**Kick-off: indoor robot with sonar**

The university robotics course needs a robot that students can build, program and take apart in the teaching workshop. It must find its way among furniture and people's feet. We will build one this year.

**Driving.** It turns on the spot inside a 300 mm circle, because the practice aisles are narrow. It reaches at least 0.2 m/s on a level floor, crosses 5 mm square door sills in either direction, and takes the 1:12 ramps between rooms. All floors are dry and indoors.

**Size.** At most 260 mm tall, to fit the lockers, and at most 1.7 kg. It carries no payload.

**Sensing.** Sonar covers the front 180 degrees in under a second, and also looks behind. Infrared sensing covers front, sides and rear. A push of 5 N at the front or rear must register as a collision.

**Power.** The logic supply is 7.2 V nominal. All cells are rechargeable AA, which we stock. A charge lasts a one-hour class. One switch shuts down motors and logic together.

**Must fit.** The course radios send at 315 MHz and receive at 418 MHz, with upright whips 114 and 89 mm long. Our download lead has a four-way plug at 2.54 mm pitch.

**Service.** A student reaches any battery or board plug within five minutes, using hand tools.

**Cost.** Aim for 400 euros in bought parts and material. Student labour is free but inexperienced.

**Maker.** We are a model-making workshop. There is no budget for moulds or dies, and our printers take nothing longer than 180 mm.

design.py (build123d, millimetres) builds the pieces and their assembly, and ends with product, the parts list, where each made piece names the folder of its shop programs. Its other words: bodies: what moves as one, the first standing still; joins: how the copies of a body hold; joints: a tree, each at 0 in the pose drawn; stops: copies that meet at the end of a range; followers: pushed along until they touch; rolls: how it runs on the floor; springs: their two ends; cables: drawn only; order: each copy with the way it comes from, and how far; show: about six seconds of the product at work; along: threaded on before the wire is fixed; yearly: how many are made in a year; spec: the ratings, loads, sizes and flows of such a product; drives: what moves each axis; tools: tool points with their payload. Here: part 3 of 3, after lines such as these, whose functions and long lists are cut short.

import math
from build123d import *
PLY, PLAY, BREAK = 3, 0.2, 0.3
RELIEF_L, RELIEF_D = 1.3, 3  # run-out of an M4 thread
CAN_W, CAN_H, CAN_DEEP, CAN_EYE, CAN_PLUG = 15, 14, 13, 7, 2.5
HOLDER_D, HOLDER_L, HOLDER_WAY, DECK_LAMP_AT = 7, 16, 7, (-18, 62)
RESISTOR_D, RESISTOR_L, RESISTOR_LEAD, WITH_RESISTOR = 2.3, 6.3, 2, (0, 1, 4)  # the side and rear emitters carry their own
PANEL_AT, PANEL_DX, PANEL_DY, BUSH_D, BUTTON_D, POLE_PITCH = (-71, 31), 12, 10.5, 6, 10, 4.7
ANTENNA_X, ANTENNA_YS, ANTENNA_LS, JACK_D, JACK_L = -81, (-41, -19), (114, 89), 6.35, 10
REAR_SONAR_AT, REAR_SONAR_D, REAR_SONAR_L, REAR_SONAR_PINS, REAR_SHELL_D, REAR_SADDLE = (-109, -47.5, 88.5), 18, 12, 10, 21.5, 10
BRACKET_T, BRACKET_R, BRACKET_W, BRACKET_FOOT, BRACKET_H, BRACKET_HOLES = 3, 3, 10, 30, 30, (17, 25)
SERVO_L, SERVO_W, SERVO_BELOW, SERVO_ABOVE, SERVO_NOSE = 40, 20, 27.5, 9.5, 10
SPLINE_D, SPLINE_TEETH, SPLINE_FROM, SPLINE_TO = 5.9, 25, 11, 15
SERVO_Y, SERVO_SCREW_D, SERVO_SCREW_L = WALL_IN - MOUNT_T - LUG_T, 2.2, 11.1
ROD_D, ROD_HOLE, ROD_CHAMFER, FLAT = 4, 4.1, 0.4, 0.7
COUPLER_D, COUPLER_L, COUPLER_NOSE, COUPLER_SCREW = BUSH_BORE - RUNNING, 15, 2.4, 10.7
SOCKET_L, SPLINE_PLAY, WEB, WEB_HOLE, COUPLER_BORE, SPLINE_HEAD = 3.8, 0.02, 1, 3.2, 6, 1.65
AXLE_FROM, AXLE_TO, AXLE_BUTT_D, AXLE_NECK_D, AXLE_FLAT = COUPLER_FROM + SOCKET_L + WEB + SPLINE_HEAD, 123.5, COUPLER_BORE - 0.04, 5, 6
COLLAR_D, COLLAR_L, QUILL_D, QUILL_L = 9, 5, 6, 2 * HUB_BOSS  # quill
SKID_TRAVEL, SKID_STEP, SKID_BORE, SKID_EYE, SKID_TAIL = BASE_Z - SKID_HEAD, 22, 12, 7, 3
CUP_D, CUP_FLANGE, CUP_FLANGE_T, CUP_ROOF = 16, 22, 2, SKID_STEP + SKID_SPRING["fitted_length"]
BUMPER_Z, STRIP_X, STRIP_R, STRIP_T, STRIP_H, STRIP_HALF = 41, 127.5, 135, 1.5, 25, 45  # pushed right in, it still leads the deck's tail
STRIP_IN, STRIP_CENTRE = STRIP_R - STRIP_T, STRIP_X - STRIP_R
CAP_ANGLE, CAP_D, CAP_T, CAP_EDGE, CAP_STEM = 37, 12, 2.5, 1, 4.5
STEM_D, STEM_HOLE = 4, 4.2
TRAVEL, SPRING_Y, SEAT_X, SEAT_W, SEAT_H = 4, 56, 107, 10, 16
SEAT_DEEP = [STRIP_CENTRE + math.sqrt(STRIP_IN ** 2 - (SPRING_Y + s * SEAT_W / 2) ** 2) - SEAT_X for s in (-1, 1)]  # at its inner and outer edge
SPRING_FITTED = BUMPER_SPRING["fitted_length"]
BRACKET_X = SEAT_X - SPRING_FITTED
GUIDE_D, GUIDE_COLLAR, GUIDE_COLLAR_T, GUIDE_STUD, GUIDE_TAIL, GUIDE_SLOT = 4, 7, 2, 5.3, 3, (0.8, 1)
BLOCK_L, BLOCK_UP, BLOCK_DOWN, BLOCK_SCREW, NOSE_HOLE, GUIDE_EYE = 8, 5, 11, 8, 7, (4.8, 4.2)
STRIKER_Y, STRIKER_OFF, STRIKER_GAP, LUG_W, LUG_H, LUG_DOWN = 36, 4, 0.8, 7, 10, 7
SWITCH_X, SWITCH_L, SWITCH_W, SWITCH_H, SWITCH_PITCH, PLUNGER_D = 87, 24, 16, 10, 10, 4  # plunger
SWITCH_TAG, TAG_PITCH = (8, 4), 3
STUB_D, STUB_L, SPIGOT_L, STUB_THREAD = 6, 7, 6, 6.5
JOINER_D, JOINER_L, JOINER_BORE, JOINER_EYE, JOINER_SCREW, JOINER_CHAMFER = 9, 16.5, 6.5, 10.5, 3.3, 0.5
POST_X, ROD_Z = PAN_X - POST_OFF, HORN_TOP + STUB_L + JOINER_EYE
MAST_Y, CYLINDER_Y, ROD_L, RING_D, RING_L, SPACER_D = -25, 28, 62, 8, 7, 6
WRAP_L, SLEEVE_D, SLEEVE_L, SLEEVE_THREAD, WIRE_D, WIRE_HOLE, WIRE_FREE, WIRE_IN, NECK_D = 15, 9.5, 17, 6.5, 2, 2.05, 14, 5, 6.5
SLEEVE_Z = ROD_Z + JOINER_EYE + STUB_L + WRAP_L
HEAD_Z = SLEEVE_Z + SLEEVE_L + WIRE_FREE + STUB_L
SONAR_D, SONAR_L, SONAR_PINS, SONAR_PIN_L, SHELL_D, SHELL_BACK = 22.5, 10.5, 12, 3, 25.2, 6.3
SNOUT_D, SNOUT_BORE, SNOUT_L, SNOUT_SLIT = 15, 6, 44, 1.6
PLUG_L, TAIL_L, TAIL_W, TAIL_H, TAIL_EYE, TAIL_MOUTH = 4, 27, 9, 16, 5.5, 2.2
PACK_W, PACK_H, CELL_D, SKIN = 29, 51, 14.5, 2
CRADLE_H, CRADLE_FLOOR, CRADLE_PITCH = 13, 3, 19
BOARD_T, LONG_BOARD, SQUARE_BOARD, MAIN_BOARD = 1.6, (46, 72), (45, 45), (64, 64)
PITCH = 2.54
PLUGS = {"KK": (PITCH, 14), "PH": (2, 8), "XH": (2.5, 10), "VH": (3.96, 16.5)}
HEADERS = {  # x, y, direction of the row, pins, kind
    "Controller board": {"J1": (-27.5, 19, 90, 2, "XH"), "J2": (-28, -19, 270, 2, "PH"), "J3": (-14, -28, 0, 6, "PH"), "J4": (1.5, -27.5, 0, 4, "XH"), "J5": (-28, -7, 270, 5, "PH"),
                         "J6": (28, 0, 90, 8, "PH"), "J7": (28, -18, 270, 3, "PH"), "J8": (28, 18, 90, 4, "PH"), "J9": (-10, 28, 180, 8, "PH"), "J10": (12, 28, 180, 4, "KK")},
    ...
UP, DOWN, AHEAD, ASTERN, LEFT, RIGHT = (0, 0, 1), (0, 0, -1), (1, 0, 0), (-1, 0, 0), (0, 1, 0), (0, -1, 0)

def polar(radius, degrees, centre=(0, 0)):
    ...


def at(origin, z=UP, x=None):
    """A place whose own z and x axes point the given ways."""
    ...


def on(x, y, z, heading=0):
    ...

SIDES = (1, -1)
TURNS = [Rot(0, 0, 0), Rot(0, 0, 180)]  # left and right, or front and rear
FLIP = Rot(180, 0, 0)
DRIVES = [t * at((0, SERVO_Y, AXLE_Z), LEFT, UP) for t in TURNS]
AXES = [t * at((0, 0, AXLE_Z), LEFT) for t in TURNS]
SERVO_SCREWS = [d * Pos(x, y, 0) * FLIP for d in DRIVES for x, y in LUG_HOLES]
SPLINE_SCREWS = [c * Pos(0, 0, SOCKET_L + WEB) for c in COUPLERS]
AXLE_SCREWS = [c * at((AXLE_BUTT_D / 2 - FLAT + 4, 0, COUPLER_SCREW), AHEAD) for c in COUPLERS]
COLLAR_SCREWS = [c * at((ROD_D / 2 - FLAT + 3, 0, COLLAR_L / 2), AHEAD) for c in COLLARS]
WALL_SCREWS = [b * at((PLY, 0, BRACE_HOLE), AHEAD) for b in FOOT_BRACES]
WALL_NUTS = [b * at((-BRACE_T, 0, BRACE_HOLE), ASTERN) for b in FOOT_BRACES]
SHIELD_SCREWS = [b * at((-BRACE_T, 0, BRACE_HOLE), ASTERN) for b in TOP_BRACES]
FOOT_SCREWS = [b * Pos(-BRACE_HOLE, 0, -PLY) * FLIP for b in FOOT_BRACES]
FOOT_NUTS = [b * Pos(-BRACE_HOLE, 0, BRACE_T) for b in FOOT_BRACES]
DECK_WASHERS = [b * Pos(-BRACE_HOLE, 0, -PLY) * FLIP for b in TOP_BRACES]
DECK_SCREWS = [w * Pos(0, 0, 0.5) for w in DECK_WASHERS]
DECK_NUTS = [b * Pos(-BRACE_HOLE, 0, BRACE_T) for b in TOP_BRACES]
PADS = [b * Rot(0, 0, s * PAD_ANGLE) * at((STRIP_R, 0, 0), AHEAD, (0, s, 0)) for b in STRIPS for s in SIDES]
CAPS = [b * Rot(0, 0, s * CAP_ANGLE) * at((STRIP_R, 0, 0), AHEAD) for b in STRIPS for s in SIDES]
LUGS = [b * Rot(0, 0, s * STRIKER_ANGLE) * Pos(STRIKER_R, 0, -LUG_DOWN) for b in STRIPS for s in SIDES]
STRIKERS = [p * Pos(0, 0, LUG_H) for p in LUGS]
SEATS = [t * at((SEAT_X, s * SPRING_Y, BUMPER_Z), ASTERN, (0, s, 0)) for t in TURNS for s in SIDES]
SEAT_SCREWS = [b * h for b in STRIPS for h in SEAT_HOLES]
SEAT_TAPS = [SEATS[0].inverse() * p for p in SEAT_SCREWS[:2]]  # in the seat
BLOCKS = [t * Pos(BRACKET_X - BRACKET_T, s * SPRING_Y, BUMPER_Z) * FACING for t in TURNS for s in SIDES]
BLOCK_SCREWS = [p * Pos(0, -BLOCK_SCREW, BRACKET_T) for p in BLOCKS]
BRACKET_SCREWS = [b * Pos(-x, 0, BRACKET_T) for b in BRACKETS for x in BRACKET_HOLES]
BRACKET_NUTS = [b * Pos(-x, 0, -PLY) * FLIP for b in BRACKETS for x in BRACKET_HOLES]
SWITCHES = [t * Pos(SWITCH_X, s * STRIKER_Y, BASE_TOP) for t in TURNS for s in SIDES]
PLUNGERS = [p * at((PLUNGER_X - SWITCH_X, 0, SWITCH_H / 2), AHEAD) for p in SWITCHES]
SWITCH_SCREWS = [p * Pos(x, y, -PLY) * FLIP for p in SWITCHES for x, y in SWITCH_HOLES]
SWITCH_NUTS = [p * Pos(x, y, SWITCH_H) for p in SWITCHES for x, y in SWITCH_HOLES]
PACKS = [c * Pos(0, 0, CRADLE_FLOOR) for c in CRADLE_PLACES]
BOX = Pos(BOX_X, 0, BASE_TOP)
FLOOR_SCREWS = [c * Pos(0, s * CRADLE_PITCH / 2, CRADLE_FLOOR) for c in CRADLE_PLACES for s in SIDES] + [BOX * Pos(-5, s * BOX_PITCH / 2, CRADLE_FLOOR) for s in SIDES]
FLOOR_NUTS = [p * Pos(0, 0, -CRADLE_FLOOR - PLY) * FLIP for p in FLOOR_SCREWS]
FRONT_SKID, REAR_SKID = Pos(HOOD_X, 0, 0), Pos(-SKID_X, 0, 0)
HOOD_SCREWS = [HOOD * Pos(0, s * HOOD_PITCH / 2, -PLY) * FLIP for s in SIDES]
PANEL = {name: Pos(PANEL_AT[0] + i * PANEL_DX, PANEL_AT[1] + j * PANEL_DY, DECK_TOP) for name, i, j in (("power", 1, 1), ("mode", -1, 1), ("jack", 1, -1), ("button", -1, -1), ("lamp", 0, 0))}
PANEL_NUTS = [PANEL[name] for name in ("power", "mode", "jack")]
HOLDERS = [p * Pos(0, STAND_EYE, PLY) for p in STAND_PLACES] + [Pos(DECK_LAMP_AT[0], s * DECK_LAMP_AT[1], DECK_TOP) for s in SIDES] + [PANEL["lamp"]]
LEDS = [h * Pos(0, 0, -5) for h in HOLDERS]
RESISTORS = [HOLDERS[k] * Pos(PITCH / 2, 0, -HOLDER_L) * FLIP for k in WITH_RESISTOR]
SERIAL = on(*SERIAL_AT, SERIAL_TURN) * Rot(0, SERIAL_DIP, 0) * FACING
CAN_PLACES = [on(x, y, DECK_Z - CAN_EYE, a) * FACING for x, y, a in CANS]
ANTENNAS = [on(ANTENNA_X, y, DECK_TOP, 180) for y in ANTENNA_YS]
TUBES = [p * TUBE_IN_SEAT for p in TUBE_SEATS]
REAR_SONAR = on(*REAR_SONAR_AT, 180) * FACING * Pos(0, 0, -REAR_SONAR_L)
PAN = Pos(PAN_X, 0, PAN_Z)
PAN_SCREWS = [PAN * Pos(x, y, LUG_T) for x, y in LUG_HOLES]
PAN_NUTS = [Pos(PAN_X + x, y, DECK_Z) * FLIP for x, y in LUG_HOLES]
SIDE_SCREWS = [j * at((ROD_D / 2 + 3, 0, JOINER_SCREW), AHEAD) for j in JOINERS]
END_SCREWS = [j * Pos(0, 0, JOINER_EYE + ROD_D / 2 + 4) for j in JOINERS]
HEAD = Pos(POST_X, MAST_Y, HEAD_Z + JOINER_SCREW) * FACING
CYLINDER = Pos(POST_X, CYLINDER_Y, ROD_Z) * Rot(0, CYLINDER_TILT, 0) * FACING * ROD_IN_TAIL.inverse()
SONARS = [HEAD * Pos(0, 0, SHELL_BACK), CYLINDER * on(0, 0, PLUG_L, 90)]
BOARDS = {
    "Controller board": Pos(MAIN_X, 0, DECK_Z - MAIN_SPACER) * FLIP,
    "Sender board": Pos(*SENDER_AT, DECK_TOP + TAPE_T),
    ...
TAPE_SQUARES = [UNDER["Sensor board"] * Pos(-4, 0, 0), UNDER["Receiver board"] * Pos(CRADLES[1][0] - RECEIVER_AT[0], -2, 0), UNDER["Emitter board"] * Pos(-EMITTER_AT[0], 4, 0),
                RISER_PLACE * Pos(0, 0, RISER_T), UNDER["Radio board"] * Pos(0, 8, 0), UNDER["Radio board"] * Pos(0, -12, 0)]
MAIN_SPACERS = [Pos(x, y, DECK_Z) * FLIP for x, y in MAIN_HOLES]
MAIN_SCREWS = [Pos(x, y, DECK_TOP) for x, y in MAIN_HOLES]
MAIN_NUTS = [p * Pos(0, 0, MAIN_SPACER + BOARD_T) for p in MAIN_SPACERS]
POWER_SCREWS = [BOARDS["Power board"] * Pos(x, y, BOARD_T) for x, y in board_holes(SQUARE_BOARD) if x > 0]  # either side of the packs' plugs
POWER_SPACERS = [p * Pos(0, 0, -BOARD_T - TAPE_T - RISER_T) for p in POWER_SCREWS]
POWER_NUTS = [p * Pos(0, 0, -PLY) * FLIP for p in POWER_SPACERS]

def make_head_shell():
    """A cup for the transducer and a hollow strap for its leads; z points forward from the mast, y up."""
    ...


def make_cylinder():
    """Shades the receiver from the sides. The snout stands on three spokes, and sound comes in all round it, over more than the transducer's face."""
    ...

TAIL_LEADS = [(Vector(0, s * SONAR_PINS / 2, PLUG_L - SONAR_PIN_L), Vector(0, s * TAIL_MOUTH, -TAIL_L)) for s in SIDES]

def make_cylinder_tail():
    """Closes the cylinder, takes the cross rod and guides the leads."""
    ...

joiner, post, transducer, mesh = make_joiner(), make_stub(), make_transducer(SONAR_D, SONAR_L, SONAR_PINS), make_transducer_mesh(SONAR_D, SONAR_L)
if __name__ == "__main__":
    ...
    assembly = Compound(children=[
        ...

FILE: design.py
        HEAD * make_head_shell(),  # Head shell-1
        CYLINDER * make_cylinder(),  # Cylinder-1
        CYLINDER * make_cylinder_tail(),  # Cylinder tail-1
        SONARS[0] * transducer,  # Mast transducer-1
        SONARS[0] * mesh,  # Mast transducer mesh-1
        SONARS[1] * transducer,  # Transducer-1
        SONARS[1] * mesh,  # Transducer mesh-1
    ])


# ---------------------------------------------------------------- product
def made(name, material, finish, **more):
    return {name: {"folder": name.lower().replace(" ", "_"), "material": material, "finish": finish, **more}}


def bought(name, what, finish=None, **more):
    return {name: {"bought": what, **({"finish": finish} if finish else {}), **more}}


def thread(d, start, end, male=False, pitch=0.5):
    return {"male": male, "d": d, "pitch": pitch, "from": list(start), "to": list(end)}


def copies(name, *numbers):
    return [f"{name}-{k}" for k in numbers]


def point(place, x=0, y=0, z=0):
    return [round(v, 3) for v in (place * Pos(x, y, z)).position]


def way(place, direction=UP):
    return [round(v, 4) for v in (place * Pos(*direction)).position - place.position]


def put(names, direction=UP, travel=30):
    return {"put": [names] if isinstance(names, str) else names, "from": list(direction), "travel": travel}


def fit(name, places, numbers=None, travel=20, direction=UP, mate=None):
    """One step for each copy, which comes in along an axis of its own place."""
    return [put([f"{n}-{k}" for n in (name, mate) if n], way(places[k - 1], direction), travel) for k in numbers or range(1, len(places) + 1)]


def group(name, *steps):
    return {"group": name, "steps": list(steps)}


def joined(how, first, *others):
    return [[first, other, how] for other in others]


BLACK, BLUE, GOLD = "black paint", "#26368f paint", "#8f6a22 paint"
BLACK_ABS, WHITE_ABS, RED_ABS, BROWN_BOARD = "black plastic", "#f4f2ee plastic", "#c0281e plastic", "#b5702a plastic"
DRIVE_SERVO = "standard hobby servo 4.8 V 1.5 A 0.54 N m, ball bearing, converted to continuous rotation"
PAN_SERVO = "standard hobby servo 4.8 V 1.5 A 0.54 N m, ball bearing, 180 degrees"
BUMP_SWITCH, CAN = "snap-action switch 5 V, 0.5 N, with 4 mm over-travel plunger", "infrared receiver module 40 kHz 5 V in tinplate can"
BUTTON, SONAR = "momentary push button 10 mm, red", "ultrasonic transducer 40 kHz, open type"
SENDS, HEARS, DOES_BOTH = f"{SONAR}, transmitter, 20 V rms", f"{SONAR}, receiver", f"{SONAR}, 18 mm transceiver, 20 V rms"
OUTPUT_THREAD = [thread(3, (0, 0, SPLINE_TO), (0, 0, SPLINE_TO - 6))]
BUSH_THREAD = [thread(BUSH_D, (0, 0, -PLY), (0, 0, 2.5), True, 0.75)]
JACK_THREAD, WHIP_THREAD = [thread(JACK_D, (0, 0, -PLY), (0, 0, JACK_L - PLY), True, 0.7)], [thread(JACK_D, (0, 0, 0), (0, 0, 9), False, 0.7)]

PIECES = {
    **made("Deck", "plywood", GOLD),
    **made("Base", "plywood", BLACK),
    **made("Side wall", "plywood", BLACK),
    **made("Cross brace", "plywood", BLACK),
    **made("Servo mount", "plywood", BLACK),
    **made("Riser", "plywood", BLACK),
    **made("Fin", "plywood", BLUE),
    **made("Emitter stand", "plywood", BLUE),
    **made("Corner brace", "galvanised steel DX51D", "zinc steel"),
    **made("Lower shield", "galvanised steel DX51D", "zinc steel"),
    **made("Upper shield", "galvanised steel DX51D", "zinc steel"),
    **made("Spring bracket", "aluminium 5052-H32", "#b8a05a anodised aluminium"),
    **made("Front skid", "acetal (POM)", BLACK_ABS),
    **made("Rear skid", "acetal (POM)", BLACK_ABS),
    **made("Skid cup", "ABS", BLACK_ABS),
    **made("Skid spring", "stainless steel 304", "stainless steel"),
    **made("Wall bush", "PA6", BLACK_ABS),
    **made("Coupler", "aluminium 6061-T6", "#55575c anodised aluminium", threads=[thread(3, (COUPLER_D / 2, 0, COUPLER_SCREW), (COUPLER_BORE / 2, 0, COUPLER_SCREW))]),
    **made("Axle", "stainless steel 303", "stainless steel"),
    **made("Collar", "brass C360", "brass", threads=[thread(3, (COLLAR_D / 2, 0, COLLAR_L / 2), (ROD_HOLE / 2, 0, COLLAR_L / 2))]),
    **made("Hub half", "ABS", "#8d9296 plastic"),
    **made("Tread", "rubber EPDM", "#eeeae2 rubber"),
    **made("Bumper strip", "aluminium 6061-T6", "#f4f2ee paint", inside="#a81e18 paint"),
    **made("Bumper pad", "ABS", "#d9ccc4 plastic"),
    **made("Bumper cap", "ABS", "#2a2a2c plastic"),
    **made("Spring seat", "aluminium 6061-T6", "#a81e18 anodised aluminium", threads=[thread(GUIDE_D, (0, 0, 0), (0, 0, -sum(SEAT_DEEP) / 2), pitch=0.7),
                                                                                      *[thread(2.5, point(p, z=-STRIP_T), point(p, z=-STRIP_T - 6), pitch=0.45) for p in SEAT_TAPS]]),
    **made("Guide block", "acetal (POM)", "#d9a07a plastic"),
    **made("Striker lug", "acrylic", "#b9bcc0 plastic", threads=[thread(3, (0, 0, LUG_H), (0, 0, 0))]),
    **made("Guide pin", "stainless steel 303", "stainless steel", threads=[thread(GUIDE_D, (0, 0, -RELIEF_L), (0, 0, -GUIDE_STUD), True, 0.7)]),
    **made("Spring", "stainless steel 304", "stainless steel"),
    **made("Cradle", "ABS", BLACK_ABS),
    **made("Battery box", "ABS", BLACK_ABS),
    **made("Battery lid", "ABS", BLACK_ABS),
    **made("Hood", "ABS", BLACK_ABS),
    **made("Tube seat", "ABS", WHITE_ABS),
    **made("Sensor tube", "ABS", BLACK_ABS),
    **made("Rear shell", "ABS", BLACK_ABS),
    **made("Foam pad", "foam", "#55565c foam"),
    **made("Stub", "aluminium 6061-T6", "aluminium", threads=[thread(3, (0, 0, 0), (0, 0, STUB_THREAD))]),
    **made("Head neck", "aluminium 6061-T6", "aluminium"),
    **made("Joiner", "aluminium 6061-T6", "aluminium", threads=[thread(2.5, (JOINER_D / 2, 0, JOINER_SCREW), (ROD_HOLE / 2, 0, JOINER_SCREW), pitch=0.45),
                                                                thread(3, (0, 0, JOINER_L), (0, 0, JOINER_EYE + ROD_HOLE / 2))]),
    **made("Cross rod", "stainless steel 303", "stainless steel"),
    **made("Rod spacer", "aluminium 6061-T6", "aluminium"),
    **made("Rod ring", "acetal (POM)", "#2fae66 plastic"),
    **made("Mast sleeve", "aluminium 6061-T6", "aluminium", threads=[thread(3, (0, 0, 0), (0, 0, SLEEVE_THREAD))]),
    **made("Mast wire", "phosphor bronze", "phosphor bronze"),
    **made("Head shell", "ABS", BLACK_ABS),
    **made("Cylinder", "ABS", "#e6e0d2 plastic"),
    **made("Cylinder tail", "ABS", BLACK_ABS),
    **{name: piece for each in BOARDS for name, piece in made(each, "FR4", BROWN_BOARD).items()},
    **bought("Drive servo", DRIVE_SERVO, BLACK_ABS, grams=43),
    **bought("Drive output", DRIVE_SERVO, "brass", grams=2, threads=OUTPUT_THREAD),
    **bought("Pan servo", PAN_SERVO, BLACK_ABS, grams=43),
    **bought("Pan output", PAN_SERVO, "brass", grams=2, threads=OUTPUT_THREAD),
    **bought("Horn", "round aluminium servo horn 21 mm, 25 teeth", "#1e1e1e anodised aluminium", material="aluminium 6061-T6", grams=2.5),
    **bought("Tyre", "model aircraft tyre 3.00 inch, treaded", "#2b2b2b rubber", material="rubber", grams=48),
    **bought("Bump switch", BUMP_SWITCH, RED_ABS, grams=5),
    **bought("Plunger", BUMP_SWITCH, BLACK_ABS, grams=0.4),
    **bought("Servo battery", "NiMH battery pack 4 x AA 4.8 V 2 Ah with built-in 3.5 A resettable fuse, lead and JST VH plug", "#2f74c8 plastic", grams=112),
    **bought("Logic battery", "NiMH battery pack 6 x AA 7.2 V 2 Ah with built-in 2 A resettable fuse, lead and JST XH plug", "#2f74c8 plastic", grams=166),
    **bought("Tape strip", "self-adhesive hook-and-loop strip 14 x 50, mated pair", "#dcdce0 fabric", material="felt", grams=1),
    **bought("Tape square", "self-adhesive hook-and-loop square 18 x 18, mated pair", "#dcdce0 fabric", material="felt", grams=0.5),
    **bought("Tape patch", "self-adhesive low-profile hook-and-loop 8 x 20, mated pair", "#1e1e1e fabric", material="felt", grams=0.2),
    **bought("Board spacer", "nylon spacer 5 x 2.7 x 5", WHITE_ABS, material="PA6", grams=0.1),
    **bought("Power spacer", "nylon spacer 5 x 2.7 x 17", BLACK_ABS, material="PA6", grams=0.3),
    **bought("Pan spacer", "nylon spacer 5 x 2.7 x 3", WHITE_ABS, material="PA6", grams=0.05),
    **bought("Servo screw", "socket-head servo mounting screw No. 2 x 7/16, self-tapping", "blackened steel", material="steel", grams=0.4,
             threads=[thread(SERVO_SCREW_D, (0, 0, 0), (0, 0, -SERVO_SCREW_L), True, -0.8)]),
    **bought("Ping lamp", "tubular white LED lamp 10 mm, 20 mA", "#aeb0c8 glass", material="glass", grams=2),
    **bought("LED holder", "panel holder with socket for a 5 mm LED", BLACK_ABS, material="PA6", grams=0.5),
    **bought("Emitter", "LED 5", "#3a2450 plastic"),  # infrared, 940 nm
    **bought("Emitter resistor", "resistor 180 ohm 0.25 W", "#d9b48a plastic", grams=0.2),
    **bought("Serial socket", "keyed in-line plug socket, 4 ways, 2.54 pitch", BLACK_ABS, material="PA6", grams=0.6),
    **bought("Deck lamp", "LED 5", "#c9c9c9 plastic"),
    **bought("Power lamp", "LED 5", "#12683c plastic"),
    **bought("Receiver can", CAN, "#a9a594 steel", grams=3),
    **bought("Can lens", CAN, BLACK_ABS, grams=0.1),
    **bought("Photocell", "CdS photocell 7 mm", "#c9b9a8 plastic", grams=0.4),
    **bought("Power switch", "miniature toggle switch, three poles, 6 A", "chrome", grams=7, threads=BUSH_THREAD),
    **bought("Mode switch", "miniature toggle switch, two poles, 6 A", "chrome", grams=6, threads=BUSH_THREAD),
    **bought("Charge jack", "panel jack 3.5 mm 12 V 0.5 A", "chrome", grams=3, threads=BUSH_THREAD),
    **bought("Panel nut", "panel nut M6x0.75, 8 across flats", "chrome", grams=0.4, threads=[thread(BUSH_D, (0, 0, 0), (0, 0, 1.8), False, 0.75)]),
    **bought("Reset button", BUTTON, BLACK_ABS, grams=4, threads=[thread(BUTTON_D, (0, 0, 0), (0, 0, -14), True, 0.75)]),
    **bought("Button cap", BUTTON, "#d8261c plastic", grams=0.6),
    **bought("Button nut", "panel nut M10x0.75, 12 across flats", "chrome", grams=0.8, threads=[thread(BUTTON_D, (0, 0, 0), (0, 0, 2), False, 0.75)]),
    **bought("Radio transmitter", "radio transmitter module 315 MHz 5 V 17 mA with RP-SMA jack", "tin", grams=7, threads=JACK_THREAD),
    **bought("Radio receiver", "radio receiver module 418 MHz 5 V 6 mA with RP-SMA jack", "tin", grams=7, threads=JACK_THREAD),
    **bought("Long antenna", "quarter-wave helical whip antenna 315 MHz", "#1e1e1e plastic", grams=20, threads=WHIP_THREAD),
    **bought("Short antenna", "quarter-wave helical whip antenna 418 MHz", "#1e1e1e plastic", grams=16, threads=WHIP_THREAD),
    **bought("Mast transducer", SENDS, "aluminium", grams=5),
    **bought("Mast transducer mesh", SENDS, "#6a6268 steel", grams=0.3),
    **bought("Transducer", HEARS, "aluminium", grams=5),
    **bought("Transducer mesh", HEARS, "#6a6268 steel", grams=0.3),
    **bought("Rear transducer", DOES_BOTH, "aluminium", grams=3),
    **bought("Rear transducer mesh", DOES_BOTH, "#6a6268 steel", grams=0.2),
    **bought("Mast wrap", "heat-shrink sleeve 6 mm, adhesive lined", BLACK_ABS, material="rubber", grams=0.3),
    **bought("Mast rod", "ROD M3x25"),
    **bought("Deck washer", "ISO7089 M3", "blackened steel"),
    **{name: {"bought": what} for what, names in {
        "ISO7045 M3x8": ("Foot screw", "Deck screw"),
        "ISO7045 M3x10": ("Shield screw", "Bracket screw"),
        "ISO7045 M3x25": ("Striker",),
        "ISO7045 M2.5x12": ("Board screw", "Pan screw"),
        "ISO7045 M2.5x16": ("Switch screw",),
        "ISO7045 M2.5x25": ("Power screw",),
        "ISO7380 M2.5x6": ("Seat screw",),
        "ISO7380 M3x6": ("Spline screw",),
        "ISO2338 3x12": ("Mount dowel",),
        "DIN6799 3.2": ("Guide clip",),
        "DIN6799 5": ("Skid clip",),
        "ISO10642 M3x10": ("Floor screw",),
        "TAPPING 2.9x9.5": ("Skid screw", "Hood screw", "Block screw"),
        "ISO4026 M3x4": ("Axle screw", "End screw"),
        "ISO4026 M3x3": ("Collar screw",),
        "ISO4032 M3": ("Wall nut", "Foot nut", "Shield nut", "Deck nut", "Bracket nut", "Floor nut"),
        "ISO4032 M2.5": ("Switch nut", "Board nut", "Pan nut", "Power nut"),
    }.items() for name in names},
    **bought("Wall screw", "ISO7045 M3x8", "blackened steel"),
    **bought("Horn screw", "ISO7045 M3x6", "blackened steel"),
    **bought("Post screw", "ISO7045 M3x8", "brass"),
    **bought("Side screw", "ISO4026 M2.5x3", "blackened steel"),
}

PAIRS = {1: (1, 2), 2: (3, 4)}  # the copies on the left and right side, or at the front and rear end
FOURS = {1: (1, 2, 3, 4), 2: (5, 6, 7, 8)}
SIDE, END = {1: "left", 2: "right"}, {1: "front", 2: "rear"}

BODIES = {
    "frame": [],
    **{f"{SIDE[k]} wheel": [f"{n}-{k}" for n in ("Drive output", "Coupler", "Spline screw", "Axle screw", "Axle", "Tyre", "Tread", "Collar", "Collar screw")] + copies("Hub half", *PAIRS[k]) for k in SIDE},
    **{f"{END[k]} bumper": [f"Bumper strip-{k}"] + [f"{n}-{i}" for n in ("Bumper pad", "Bumper cap", "Spring seat", "Striker lug", "Striker", "Guide pin", "Guide clip") for i in PAIRS[k]]
       + copies("Seat screw", *FOURS[k]) for k in END},
    "front skid": ["Front skid-1", "Skid clip-1"],
    **{f"plunger {k}": [f"Plunger-{k}"] for k in range(1, 5)},
    "turret": [f"{n}-1" for n in ("Pan output", "Horn", "Horn screw", "Post screw", "Head neck", "Cross rod", "Rod spacer", "Rod ring", "Mast rod", "Mast wrap", "Mast sleeve", "Mast wire", "Head shell", "Cylinder", "Cylinder tail",
                                   "Mast transducer", "Mast transducer mesh", "Transducer", "Transducer mesh")]
    + copies("Stub", 1, 2) + [f"{n}-{k}" for n in ("Joiner", "Side screw", "End screw") for k in (1, 2, 3)],
}

# Glue is PVA between plywood pieces, cyanoacrylate on the tyres and epoxy elsewhere.
# Screws that turn or shake in metal (spline, set and seat screws, guide pins, nuts, horn, post and mast) take medium threadlocker.
# The top screw of the mast's head only closes its hole.
JOINS = [
    *joined("glue", "Base-1", "Side wall-1", "Side wall-2", "Cross brace-1", "Riser-1", "Skid cup-1"),
    *joined("glue", "Deck-1", *copies("Fin", 1, 2), *copies("Emitter stand", 1, 2, 3, 4, 5), *copies("LED holder", 6, 7, 8), *copies("Receiver can", 1, 2, 3, 4, 5),
            *copies("Tube seat", 1, 2), "Rear shell-1", "Radio transmitter-1", "Radio receiver-1"),
    *[j for k in SIDE for j in (
        *joined("glue", f"Side wall-{k}", f"Servo mount-{k}", "Cross brace-1", f"Wall bush-{k}"),
        *joined("glue", f"Servo mount-{k}", *copies("Mount dowel", *PAIRS[k])),
        *joined("glue", f"Collar-{k}", *copies("Hub half", *PAIRS[k])),
        *joined("glue", f"Tyre-{k}", f"Tread-{k}", *copies("Hub half", *PAIRS[k])),
        [*copies("Hub half", *PAIRS[k]), "glue"],
        *joined("glue", f"Sensor tube-{k}", f"Tube seat-{k}", f"Photocell-{k}"),
        *joined("glue", f"Bumper strip-{k}", *[f"{n}-{i}" for n in ("Bumper pad", "Bumper cap", "Striker lug") for i in PAIRS[k]]),
        [f"Deck nut-{k}", f"Corner brace-{4 + k}", "solder"],  # no spanner reaches these two nuts
        [f"Shield nut-{k}", f"Upper shield-{k}", "solder"])],
    *[[f"Emitter stand-{k}", f"LED holder-{k}", "glue"] for k in range(1, 6)],
    *[[f"Emitter resistor-{n}", f"LED holder-{k + 1}", "solder"] for n, k in enumerate(WITH_RESISTOR, 1)],  # in series with the diode
    *[[name, f"LED holder-{k}", "press"] for k, name in enumerate(copies("Emitter", 1, 2, 3, 4, 5) + copies("Deck lamp", 1, 2) + ["Power lamp-1"], 1)],
    *joined("glue", "Tape strip-1", "Deck-1", "Sender board-1"),
    *joined("glue", "Tape strip-2", "Deck-1", "Sender board-1"),
    *joined("glue", "Tape square-1", "Hood-1", "Sensor board-1"),
    *joined("glue", "Tape square-2", "Servo battery-2", "Receiver board-1"),
    *joined("glue", "Tape square-3", "Servo battery-1", "Emitter board-1"),
    *joined("glue", "Tape square-4", "Riser-1", "Power board-1"),
    *joined("glue", "Tape square-5", "Battery box-1", "Radio board-1"),
    *joined("glue", "Tape square-6", "Battery box-1", "Radio board-1"),
    *joined("glue", "Tape patch-1", "Base-1", "Servo battery-1"),
    *joined("glue", "Tape patch-2", "Base-1", "Servo battery-2"),
    *joined("glue", "Tape patch-3", "Base-1", "Logic battery-1"),
    ["Battery lid-1", "Battery box-1", "snap"],
    ["Ping lamp-1", "Sender board-1", "solder"],
    ["Rear transducer-1", "Rear shell-1", "glue"],
    *joined("glue", "Mast wire-1", "Mast sleeve-1", "Head neck-1"),
    *joined("glue", "Head shell-1", "Joiner-3", "Mast transducer-1"),
    *joined("glue", "Cylinder tail-1", "Cylinder-1", "Cross rod-1"),
    ["Transducer-1", "Cylinder-1", "glue"],
]


def side_steps(k):
    inward, outward = way(DRIVES[k - 1], DOWN), way(DRIVES[k - 1])
    return [
        group(f"{SIDE[k]} drive", put([f"Drive servo-{k}", f"Drive output-{k}"]), put(f"Coupler-{k}", outward), *fit("Spline screw", SPLINE_SCREWS, [k])),
        group(f"{SIDE[k]} side", put(f"Side wall-{k}"), put(f"Wall bush-{k}", outward), put(copies("Mount dowel", *PAIRS[k]), inward), put(f"Servo mount-{k}", inward),
              *[put(f"Corner brace-{i}", inward) for i in (*PAIRS[k], 4 + k)], *fit("Wall screw", WALL_SCREWS, PAIRS[k]), *fit("Wall nut", WALL_NUTS, PAIRS[k]), *fit("Deck nut", DECK_NUTS, [k], 5),
              put(f"Lower shield-{k}", outward), put(f"Upper shield-{k}", outward), put(f"Shield nut-{k}", AHEAD), *fit("Shield screw", SHIELD_SCREWS, [k]),
              put(f"@{SIDE[k]} drive", inward, 70), *fit("Servo screw", SERVO_SCREWS, FOURS[k]), put(f"Axle-{k}", outward), *fit("Axle screw", AXLE_SCREWS, [k])),
        put(f"@{SIDE[k]} side", UP, 60), *fit("Foot screw", FOOT_SCREWS, PAIRS[k], 10), *fit("Foot nut", FOOT_NUTS, PAIRS[k], 5)]


def bumper_steps(k):
    return [
        group(f"{END[k]} bumper", put(f"Bumper strip-{k}"), *fit("Spring seat", SEATS, PAIRS[k]), *fit("Seat screw", SEAT_SCREWS, FOURS[k]), *fit("Bumper pad", PADS, PAIRS[k]),
              *fit("Bumper cap", CAPS, PAIRS[k]), *fit("Striker lug", LUGS, PAIRS[k], direction=ASTERN), *fit("Striker", STRIKERS, PAIRS[k], 30),
              *fit("Guide pin", SEATS, PAIRS[k]), *fit("Spring", SEATS, PAIRS[k], 30)),
        put(f"@{END[k]} bumper", way(TURNS[k - 1], AHEAD), 40), put(copies("Guide clip", *PAIRS[k]), UP, 10)]


def wheel_steps(k):
    inward, outward = way(AXES[k - 1], DOWN), way(AXES[k - 1])
    return [
        group(f"{SIDE[k]} wheel", put(f"Tyre-{k}"), put(f"Hub half-{2 * k - 1}", inward), put(f"Hub half-{2 * k}", outward), put(f"Collar-{k}", outward), put(f"Tread-{k}", outward)),
        put(f"@{SIDE[k]} wheel", outward, 40), *fit("Collar screw", COLLAR_SCREWS, [k], 6)]


ORDER = [
    put("Base-1"), put("Rear skid-1", DOWN), put("Skid screw-1"), put("Skid cup-1"), put("Skid spring-1", DOWN), put("Front skid-1", DOWN, 35), put("Skid clip-1", RIGHT, 10),
    put(copies("Spring bracket", 1, 2, 3, 4)), *fit("Bracket screw", BRACKET_SCREWS), *fit("Bracket nut", BRACKET_NUTS, travel=8),
    *fit("Guide block", BLOCKS, direction=DOWN, travel=12), *fit("Block screw", BLOCK_SCREWS),
    *bumper_steps(1), *bumper_steps(2),
    *fit("Bump switch", SWITCHES, direction=ASTERN, travel=10, mate="Plunger"), *fit("Switch screw", SWITCH_SCREWS), *fit("Switch nut", SWITCH_NUTS),
    *side_steps(1), *side_steps(2), put("Cross brace-1", UP, 100),
    put(["Cradle-1", "Cradle-2", "Battery box-1", "Hood-1", "Riser-1"], UP, 70), *fit("Floor screw", FLOOR_SCREWS, travel=70), *fit("Floor nut", FLOOR_NUTS, travel=8), *fit("Hood screw", HOOD_SCREWS),
    put(copies("Tape patch", 1, 2, 3), UP, 70), put(["Servo battery-1", "Servo battery-2", "Logic battery-1"], UP, 70), put("Battery lid-1"),
    *fit("Tape square", TAPE_SQUARES, travel=6), *fit("Power spacer", POWER_SPACERS), {"put": ["Emitter board-1"], "path": [way(BOARDS["Emitter board"]), [0, 0, 70]]},
    *[put(f"{name}-1", way(BOARDS[name]), 6) for name in ("Power board", "Sensor board")],
    *fit("Power screw", POWER_SCREWS, travel=30), *fit("Power nut", POWER_NUTS, travel=8),
    {"put": ["Radio board-1"], "path": [[-1, 0, 0], [0, 0, 60]]}, {"put": ["Receiver board-1"], "path": [[0, -1, 0], [10, 0, 0], [0, 0, 90]]},
    group("deck", put("Deck-1"), put(copies("Fin", 1, 2)), put(copies("Emitter stand", 1, 2, 3, 4, 5)), *fit("LED holder", HOLDERS),
          *fit("Emitter", LEDS[:5]), *fit("Emitter resistor", RESISTORS, travel=10), put(["Deck lamp-1", "Deck lamp-2", "Power lamp-1"]),
          put(["Reset button-1", "Button cap-1"]), put("Button nut-1", DOWN), put(["Power switch-1", "Mode switch-1", "Charge jack-1"], DOWN), *fit("Panel nut", PANEL_NUTS),
          put(["Radio transmitter-1", "Radio receiver-1"], DOWN), put("Long antenna-1"), put("Short antenna-1"),
          *fit("Receiver can", CAN_PLACES, direction=RIGHT, mate="Can lens"), put("Rear shell-1", DOWN), put(["Rear transducer-1", "Rear transducer mesh-1"], ASTERN),
          put(copies("Tube seat", 1, 2), DOWN), *fit("Sensor tube", TUBES), *fit("Photocell", TUBES),
          put("Foam pad-1"), put(copies("Pan spacer", 1, 2, 3, 4)), put(["Pan servo-1", "Pan output-1"], UP, 40), *fit("Pan screw", PAN_SCREWS), *fit("Pan nut", PAN_NUTS),
          *fit("Board screw", MAIN_SCREWS), *fit("Board spacer", MAIN_SPACERS), put("Controller board-1", DOWN), *fit("Board nut", MAIN_NUTS),
          put(copies("Tape strip", 1, 2)), put("Sender board-1"), put("Ping lamp-1")),
    put("@deck", UP, 60), *fit("Deck washer", DECK_WASHERS), *fit("Deck screw", DECK_SCREWS), put("Serial socket-1", way(SERIAL, LEFT), 10),
    group("post", put("Horn-1"), put("Stub-1"), put("Post screw-1", DOWN)), put("@post"), put("Horn screw-1"),
    put("Joiner-1"), *fit("Side screw", SIDE_SCREWS, [1]),
    group("cylinder", put("Cylinder-1"), put(["Transducer-1", "Transducer mesh-1"], way(CYLINDER, DOWN)), put("Cylinder tail-1", way(CYLINDER, DOWN)), put("Cross rod-1", RIGHT, 20)),
    put("@cylinder", LEFT, 45), *fit("End screw", END_SCREWS, [1]), put("Rod ring-1", RIGHT), put("Rod spacer-1", RIGHT),
    group("mast", put("Stub-2"), put("Mast rod-1"), put("Mast wrap-1"), put("Mast sleeve-1"), put("Mast wire-1"), put("Head neck-1"), put("Joiner-3"), put("Head shell-1"),
          *fit("Side screw", SIDE_SCREWS, [3]), *fit("End screw", END_SCREWS, [3]), put(["Mast transducer-1", "Mast transducer mesh-1"], AHEAD)),
    put("Joiner-2", RIGHT), *fit("End screw", END_SCREWS, [2], 6), put("@mast"), *fit("Side screw", SIDE_SCREWS, [2]),
    *wheel_steps(1), *wheel_steps(2),
]

WIRE, SERVO_WIRE, POWER_WIRE = 1.1, 1.3, 1.6  # 28, 24 and 20 gauge
LEAD_OUT, STEPS = 5, 6
INSULATION = {"black": "#1c1c1c", "brown": "#6b3a22", "red": "#c8261e", "orange": "#ee7f1e", "yellow": "#e8cf2e",
              "green": "#2f9e4c", "blue": "#3a74c8", "purple": "#7a56a8", "grey": "#9c9ca2", "white": "#f0f0ee"}


def terminal(place, pitch, pins=()):
    """Wires leave it along z, side by side along x. pins: where they begin, if that lies further in."""
    plane = Plane(place)
    return {"at": plane.origin, "out": plane.z_dir, "row": plane.x_dir, "pitch": pitch, "pins": [Vector(p) for p in pins]}


def plug(board, reference, pair=None):
    """The top of a board's plug, or one pair of its pins."""
    x, y, row, pins, kind = HEADERS[f"{board} board"][reference]
    pitch, height = PLUGS[kind]
    along = (2 * pair - 1 - pins / 2) * pitch if pair else 0
    return terminal(BOARDS[f"{board} board"] * on(x, y, BOARD_T + height, row) * Pos(along, 0, 0), pitch)


def tags(name, depth, y=0):
    """A pair of solder tags, y poles from the middle of a panel part."""
    return terminal(PANEL[name] * Pos(0, y * POLE_PITCH, -depth) * FLIP, POLE_PITCH)


def rounded(corners):
    """Points on the smooth curve that runs through the middle of each leg of a polygon."""
    joints = [corners[0], *[(a + b) / 2 for a, b in zip(corners[1:-2], corners[2:-1])], corners[-1]]
    shares = [k / STEPS for k in range(STEPS)]
    return [a * (1 - t) ** 2 + b * (2 * t * (1 - t)) + c * t ** 2 for a, b, c in zip(joints, corners[1:], joints[1:]) for t in shares] + [corners[-1]]


def headings(points):
    return [(points[min(k + 1, len(points) - 1)] - points[max(k - 1, 0)]).normalized() for k in range(len(points))]


def strand(colour, d, through):
    return {"d": d, "finish": f"{INSULATION[colour]} plastic", "through": [[body, [round(v, 2) for v in p], [round(v, 3) for v in w]] for body, p, w in through]}


def lead(colours, start, end, *corners, d=WIRE, hanging=None):
    """A ribbon with one strand a colour, which fans out to the pins of each terminal.
    hanging: the first and last bend of the loop that hangs free between turret and frame."""
    line = rounded([start["at"], start["at"] + start["out"] * LEAD_OUT, *map(Vector, corners), end["at"] + end["out"] * LEAD_OUT, end["at"]])
    ahead = [start["out"], *headings(line)[1:-1], -end["out"]]
    run, across = [0], [start["row"]]
    for k in range(1, len(line)):
        run.append(run[-1] + (line[k] - line[k - 1]).length)
        across.append((across[-1] - ahead[k] * across[-1].dot(ahead[k])).normalized())
    twist = math.atan2(across[-1].cross(end["row"]).dot(ahead[-1]), across[-1].dot(end["row"]))
    colours = colours.split()
    half = (len(colours) - 1) / 2

    def fan(pitch, distance):
        share = max(0, 1 - distance / (LEAD_OUT + 2.5 * half * (pitch - d)))
        return (pitch - d) * share ** 2 * (3 - 2 * share)

    sides = [(u * math.cos(twist * s / run[-1]) + t.cross(u) * math.sin(twist * s / run[-1])) * (d + fan(start["pitch"], s) + fan(end["pitch"], run[-1] - s)) for u, t, s in zip(across, ahead, run)]
    first, last = (STEPS * bend for bend in hanging or (-1, 0))
    strands = []
    for n, colour in enumerate(colours):
        points = [p + side * (n - half) for p, side in zip(line, sides)]
        ways = [start["out"], *headings(points)[1:-1], -end["out"]]
        through = [("turret" if hanging else "frame", pin, (points[0] - pin).normalized()) for pin in start["pins"][n:n + 1]]
        through += [("turret" if k <= first else "frame", points[k], ways[k]) for k in range(0, len(points), 2) if not first < k < last]
        strands.append(strand(colour, d, through))
    return strands


def tether(k, side):
    """Orange wire, tied to a cap's stem and looped round the bracket's upright and its guide block; it catches the strip if a clip comes off."""
    turn, front, back, inner, r = TURNS[k - 1], BRACKET_X + 3.3, BRACKET_X - BRACKET_T - BLOCK_L - 1.5, SPRING_Y - BRACKET_W / 2 - 2, 3 * WIRE
    knots = [(*polar(STRIP_IN - gap, CAP_ANGLE, (STRIP_CENTRE, 0)), BUMPER_Z - (STEM_D + WIRE) / 2) for gap in (0.9, 2.3)]
    bends = [((front - r, inner + r), 0), ((back + r, inner + r), -90), ((back + r, 2 * SPRING_Y - inner - r), -180)]
    bight = [(front, SPRING_Y + BRACKET_W / 2), *[polar(r, start - angle, centre) for centre, start in bends for angle in (0, 35, 70)]]
    loop = [(*q, BUMPER_Z - 7) for q in bight]
    points = [Vector(point(turn, q[0], side * q[1], q[2])) for q in (knots[0], *loop, knots[1])]
    return strand("orange", WIRE, zip([f"{END[k]} bumper", *["frame"] * len(loop), f"{END[k]} bumper"], points, headings(points)))


def lacing():
    """Cord that ties the mast's lead to the wrap, and takes its pull off the transducer's pins."""
    points = [Vector(*polar(5, angle, (POST_X, MAST_Y - 1.7)), SLEEVE_Z - WRAP_L / 2 + (angle - 360) / 500) for angle in range(0, 721, 45)]
    return strand("black", 0.6, zip(["turret"] * len(points), points, headings(points)))


SOCKETS = [terminal(p * Pos(0, 0, -HOLDER_L - RESISTOR_L - 2 * RESISTOR_LEAD) * FLIP, PITCH, [point(p, -PITCH / 2, 0, -HOLDER_L)]) if k in WITH_RESISTOR
           else terminal(p * Pos(0, 0, -HOLDER_L) * FLIP, PITCH) for k, p in enumerate(HOLDERS)]
SERIAL_PINS = terminal(SERIAL * FLIP, PITCH)
CAN_PLUGS = [terminal(p * at((0, CAN_EYE - CAN_H - CAN_PLUG, -9), RIGHT), PITCH) for p in CAN_PLACES]
CELL_LEGS = [terminal(p * on(0, 0, 3) * FLIP, 1.6) for p in TUBES]
SWITCH_TAGS = [terminal(p * on(*SWITCH_TAG, SWITCH_H + 3, 90), TAG_PITCH) for p in SWITCHES]
SERVO_LEADS = [terminal(p * at((-SERVO_NOSE, 0, 3 - SERVO_BELOW), ASTERN), SERVO_WIRE) for p in (*DRIVES, PAN)]
PACK_LEADS = [terminal(p * Pos(0, 0, PACK_H), 2) for p in (*PACKS, BOX * on(6, 0, CRADLE_FLOOR, 90))]
RADIO_PLUGS = [terminal(p * at((-22, 0, -PLY - 3), ASTERN), PITCH) for p in ANTENNAS]
MAST_PINS = terminal(HEAD * Pos(0, 0, -3) * FLIP, SONAR_PINS - 0.8, [point(SONARS[0], s * SONAR_PINS / 2, 0, -SONAR_PIN_L) for s in (-1, 1)])

TAIL_PINS = terminal(CYLINDER * on(0, 0, -TAIL_L, -90) * FLIP, 2 * TAIL_MOUTH, [point(CYLINDER, *pin) for pin, mouth in TAIL_LEADS])
REAR_PINS = terminal(REAR_SONAR * Pos(0, 0, -SONAR_PIN_L) * FLIP, REAR_SONAR_PINS)

# Rails
#   4.8 V, 3 A peak: left pack, with its own fuse > power board J1 > first pole of the OFF/ON toggle (J3) > a resettable fuse for each drive servo.
#   4.8 V, 1.5 A peak: right pack, with its own fuse > power board J2 > second pole (J3) > a resettable fuse > the pan servo. The two packs share only their ground.
#   7.2 V, 0.5 A: logic pack > controller J1, 1 A fuse > third pole (J2) > a Schottky diode against reversal > LF50 regulator, which holds 5 V down to 5.8 V.
#   5 V, 0.25 A from the regulator: all other boards, by their leads from the controller. The link J5 joins the grounds.
#   12 V, 0.5 A: charge jack > power board J4 > a resistor and a diode for each pack, a trickle of 0.1 A. Zeners keep the servo rails under 6 V if a pack is unplugged.
#   The toggle is the stop switch: it cuts the drives and the logic.
# Drives and inputs
#   Pan, right and left servo, 1.5 A each: PA6, PA5, PA4 > 2k2 each > link > 74HC14 > power board J6, J7, J8. Their amplifiers are built in; no brakes or encoders.
#   Ping, 8 V rms: PA7 > radio board J2 > sender board J2 > receiver board J5 > the mast's transmitter (J3) and the rear transceiver (J6).
#   Echo: the cylinder's receiver (J4), which looks where the mast sends, or the rear transceiver, picked by PB6 > receiver board J1 > PA0.
#   Five emitters: PB3 > emitter board, timer and transistor > J2: sensor board J2 to J7 > PE0.
#   Rear can: radio board J5 > PE1.                                             Bump switches: sensor board J8, J9 and radio board J6, J7 > PC0 to PC3.
#   Radio modules: radio board J3, J4 > PA3, PA2.                               Mode toggle, reset button, lamps: controller J3, J4.
#   Download: controller J10 > the socket that hangs out over the rear bumper.
CABLES = [
    # supplies
    *lead("red black", PACK_LEADS[0], plug("Power", "J1"), (35, 41, 92), (-23, 49, 76), d=POWER_WIRE),
    *lead("red black", PACK_LEADS[1], plug("Power", "J2"), (31, -32, 93), (-35, 21, 72), d=POWER_WIRE),
    *lead("red red", tags("power", 15, 1), plug("Power", "J3", 1), (-36, 44, 68), (-28, 68, 73), (-55, 74, 77), d=POWER_WIRE),
    *lead("red red", tags("power", 15), plug("Power", "J3", 2), (-35, 42, 62), (-35, 70, 64), (-60, 68, 72), d=POWER_WIRE),
    *lead("red black", PACK_LEADS[2], plug("Controller", "J1"), (-74, -3, 90), (-71, -29, 94), (-41, -30, 69), d=SERVO_WIRE),
    *lead("red red", tags("power", 15, -1), plug("Controller", "J2"), (-40, 30, 72), d=SERVO_WIRE),
    *lead("red black", tags("jack", 16), plug("Power", "J4"), (-36, 22, 65), (-25, 67, 88)),
    # servos
    *lead("brown red red red red", plug("Controller", "J5"), plug("Power", "J5"), (-46, 12, 73), (-57, 68, 101)),
    *lead("white red black", SERVO_LEADS[0], plug("Power", "J8"), (-17, 35, 20), (-52, 33, 64), d=SERVO_WIRE),
    *lead("white red black", SERVO_LEADS[1], plug("Power", "J7"), (-11, -23, 18), (-45, 13, 66), d=SERVO_WIRE),
    *lead("white red black", SERVO_LEADS[2], plug("Power", "J6"), (33, -7, 81), (5, -32, 61), (-38, 13, 81), d=SERVO_WIRE),
    # between the boards
    *lead("white grey purple blue green yellow orange red", plug("Sensor", "J1"), plug("Controller", "J6"), (94, 23, 104), (59, 21, 75), (40, 7, 69)),
    *lead("red black orange yellow green blue purple grey", plug("Radio", "J1"), plug("Controller", "J9"), (-123, 0, 85), (-121, -3, 96), (-108, -6, 102), (-91, -5, 98),
          (-64, -1, 88), (-43, -2, 76), (-25, -11, 68), (-11, -22, 71)),
    *lead("red black yellow green", plug("Receiver", "J1"), plug("Controller", "J8"), (78, -94, 62), (91, -83, 73), (82, -49, 77), (44, -23, 71)),
    *lead("red black orange", plug("Emitter", "J1"), plug("Controller", "J7"), (103, 57, 62), (90, 40, 78), (47, 5, 51)),
    *lead("red orange yellow green", plug("Sender", "J1"), plug("Radio", "J2"), (2, 16, 144), (-84, 22, 133), (-108, 0, 107), (-118, 26, 63), (-97, 47, 78), (-104, 27, 105),
          (-127, 9, 83), d=SERVO_WIRE),
    *lead("white grey", plug("Sender", "J3"), plug("Receiver", "J2"), (-6, 42, 134), (-6, 43, 110), (44, 30, 119), (70, 54, 94), (83, 42, 77), (91, 17, 72), (89, -15, 75),
          (88, -35, 70), (84, -48, 60), (80, -67, 47), (73, -85, 49), (66, -95, 63), (60, -94, 78)),
    # transducers; as the turret pans, its leads draw slack up through the deck's slots
    *lead("orange yellow", MAST_PINS, plug("Receiver", "J3"), (33, -27, 217), (26, -20, 206), (31, -15, 185), (47, -28, 177), (60, -32, 158), (55, -35, 133), (55, -33, 113),
          (60, -35, 98), (74, -48, 81), (79, -51, 72), (104, -81, 76), (84, -104, 52), hanging=(5, 8)),
    *lead("orange yellow", TAIL_PINS, plug("Receiver", "J4"), (13, 29, 158), (-10, 49, 155), (-2, 54, 115), (41, 37, 116), (62, 40, 111), (64, 13, 52), (65, -42, 64),
          (86, -74, 81), (80, -91, 71), hanging=(2, 4)),
    *lead("purple grey", plug("Sender", "J2"), plug("Receiver", "J5"), (36, -35, 147), (64, -14, 118), (52, -57, 108), (52, -54, 69), (89, -60, 94), (85, -86, 88)),
    *lead("black black", REAR_PINS, plug("Receiver", "J6"), (-51, -46, 88), (10, -54, 89), (32, -58, 95), (53, -70, 103), (62, -84, 96)),
    # emitters
    *lead("green yellow", SOCKETS[0], plug("Emitter", "J2", 4), (-18, 37, 106), (47, 40, 115), (59, 71, 91), (20, 69, 75), (29, 43, 103), (76, 75, 96)),
    *lead("green yellow", SOCKETS[1], plug("Emitter", "J2", 5), (-5, -45, 115), (51, -8, 129), (54, -49, 112), (47, -50, 89), (41, -11, 76), (51, 33, 93), (74, 66, 97),
          (78, 78, 85)),
    *lead("green yellow", SOCKETS[2], plug("Emitter", "J2", 3), (62, 37, 109), (19, 60, 72), (80, 71, 96)),
    *lead("green yellow", SOCKETS[3], plug("Emitter", "J2", 2), (53, -46, 103), (30, -42, 76), (37, 16, 67), (66, 51, 99), (84, 70, 89)),
    *lead("green yellow", SOCKETS[4], plug("Emitter", "J2", 1), (-81, -8, 111), (-91, -17, 108), (-106, 2, 111), (-113, 5, 96), (-104, 4, 83), (-77, 15, 84), (-39, 37, 89),
          (3, 31, 59), (50, 13, 48), (84, 39, 53), (95, 38, 76), (97, 57, 79)),
    *lead("red brown orange", CAN_PLUGS[0], plug("Sensor", "J5"), (28, 83, 69), (43, 73, 67), (73, 30, 99)),
    *lead("red brown orange", CAN_PLUGS[1], plug("Sensor", "J3"), (9, -78, 79), (-18, -93, 84), (-45, -90, 75), (-53, -65, 86), (-13, -39, 98), (64, -30, 100)),
    *lead("red brown orange", CAN_PLUGS[2], plug("Sensor", "J4"), (56, 45, 73), (59, 64, 83), (90, 46, 87)),
    *lead("red brown orange", CAN_PLUGS[3], plug("Sensor", "J2"), (56, -32, 77), (69, -24, 106)),
    *lead("red brown orange", CAN_PLUGS[4], plug("Radio", "J5"), (-110, -42, 70), (-99, -46, 49), (-119, -20, 48)),
    *lead("red black", CELL_LEGS[0], plug("Sensor", "J7"), (33, 59, 105), (34, 59, 100), (16, 25, 69), (65, 26, 94)),
    *lead("red black", CELL_LEGS[1], plug("Sensor", "J6"), (33, -59, 105), (34, -59, 100), (13, -35, 73), (60, -8, 92)),
    # bump switches
    *lead("black black", SWITCH_TAGS[0], plug("Sensor", "J9"), (63, 32, 68), (91, 12, 97)),
    *lead("black black", SWITCH_TAGS[1], plug("Sensor", "J8"), (62, -23, 61), (67, -16, 91), (94, -20, 96)),
    *lead("black black", SWITCH_TAGS[2], plug("Radio", "J6"), (-119, -33, 54)),
    *lead("black black", SWITCH_TAGS[3], plug("Radio", "J7"), (-120, 28, 56)),
    # radio, panel and lamps
    *lead("red black yellow", RADIO_PLUGS[0], plug("Radio", "J3"), (-35, -49, 72), (-121, -42, 70)),
    *lead("red black green", RADIO_PLUGS[1], plug("Radio", "J4"), (-41, -46, 92), (-121, -36, 62)),
    *lead("red red red red", plug("Controller", "J10"), SERIAL_PINS, (11, -22, 68), (-14, 7, 55), (-71, 49, 71)),
    *lead("blue white", tags("mode", 15, 0.5), plug("Controller", "J3", 1), (-67, 41, 68), (-28, 31, 67)),
    *lead("green blue", tags("button", 17), plug("Controller", "J3", 2), (-74, 38, 76), (-29, 36, 66)),
    *lead("red black", SOCKETS[7], plug("Controller", "J3", 3), (-57, 40, 75), (-17, 24, 76)),
    *lead("purple blue", SOCKETS[5], plug("Controller", "J4", 1), (-7, 45, 69)),
    *lead("purple blue", SOCKETS[6], plug("Controller", "J4", 2), (-16, -45, 65), (2, 13, 66)),
    *[tether(k, side) for k in END for side in SIDES],
    lacing(),
]

product = {
    "name": "Two-wheeled student robot",
    "yearly": 1,
    "pieces": PIECES,
    "bodies": BODIES,
    "joins": JOINS,
    "joints": [
        *[{"name": f"{SIDE[k]} wheel", "type": "hinge", "on": "frame", "moves": f"{SIDE[k]} wheel", "at": point(DRIVES[k - 1], z=SERVO_ABOVE), "axis": LEFT} for k in SIDE],
        {"name": "pan", "type": "hinge", "on": "frame", "moves": "turret", "at": point(PAN, z=SERVO_ABOVE), "axis": UP, "range": [-90, 90]},
        *[{"name": f"{END[k]} bumper", "type": "slide", "on": "frame", "moves": f"{END[k]} bumper", "at": point(TURNS[k - 1], BRACKET_X, 0, BUMPER_Z), "axis": way(TURNS[k - 1], ASTERN), "range": [0, TRAVEL]} for k in END],
        *[{"name": f"plunger {k}", "type": "slide", "on": "frame", "moves": f"plunger {k}", "at": point(p), "axis": way(p, DOWN), "range": [0, TRAVEL]} for k, p in enumerate(PLUNGERS, 1)],
        {"name": "front skid", "type": "slide", "on": "frame", "moves": "front skid", "at": point(FRONT_SKID, z=SKID_STEP), "axis": UP, "range": [0, SKID_TRAVEL]},
    ],
    "stops": [
        *[{"joint": f"{END[k]} bumper", "at": value, "between": [f"{name}-{2 * k}", f"Guide block-{2 * k}"]} for k in END for value, name in ((0, "Guide clip"), (TRAVEL, "Guide pin"))],
        {"joint": "front skid", "at": 0, "between": ["Skid clip-1", "Skid cup-1"]},
        {"joint": "front skid", "at": SKID_TRAVEL, "between": ["Front skid-1", "Skid cup-1"]},
    ],
    "followers": [{"joint": f"plunger {k}", "between": [f"Plunger-{k}", f"Striker-{k}"], "toward": -1} for k in range(1, 5)],
    "springs": [
        *[{"copy": f"Spring-{k}", "from": [f"{END[(k + 1) // 2]} bumper", point(p)], "to": ["frame", point(p, z=SPRING_FITTED)]} for k, p in enumerate(SEATS, 1)],
        {"copy": "Skid spring-1", "from": ["front skid", point(FRONT_SKID, z=SKID_STEP)], "to": ["frame", point(FRONT_SKID, z=CUP_ROOF)]},
    ],
    "rolls": {"along": AHEAD, "wheels": [[f"{SIDE[k]} wheel", f"Tread-{k}"] for k in SIDE]},
    "drives": [  # peak is the servo's stall torque, rated a third of it
        *[{"joint": f"{SIDE[k]} wheel", "by": [f"Drive servo-{k}", f"Drive output-{k}"], "rated": 0.18, "peak": 0.54, "speed": 330} for k in SIDE],  # 55 rpm, 0.24 m/s
        {"joint": "pan", "by": ["Pan servo-1", "Pan output-1"], "rated": 0.18, "peak": 0.54, "speed": 300},
    ],
    # It carries no load; the point is the sonar's mouth.
    "tools": [{"on": "Cylinder-1", "at": point(CYLINDER, z=SNOUT_L), "payload_kg": 0}],
    "cables": CABLES,
    # To change a drive: wheel off, axle out, the spline screw through the coupler's bore, then the servo's four screws.
    # After its two screws the deck lifts by 60 on the slack of its leads; the plugs and the packs are reached through that gap.
    "order": ORDER,
    "show": [
        {"light": True, "seconds": 0.3},
        {"move": {"pan": 80}, "seconds": 0.8},
        {"move": {"pan": -80}, "seconds": 1.2},
        {"move": {"roll": 260, "pan": 0}, "seconds": 1.5},
        {"move": {"front bumper": TRAVEL}, "seconds": 0.2},
        {"move": {"roll": 120, "front bumper": 0}, "seconds": 0.9},
        {"move": {"roll": 0, "pan": 45}, "seconds": 0.9},
        {"move": {"pan": 0}, "seconds": 0.5},
    ],
    "spec": {"grams": 1300, "size": [2 * STRIP_X, 2 * AXLE_TO, HEAD_Z + JOINER_L], "volts": 7.2},
}
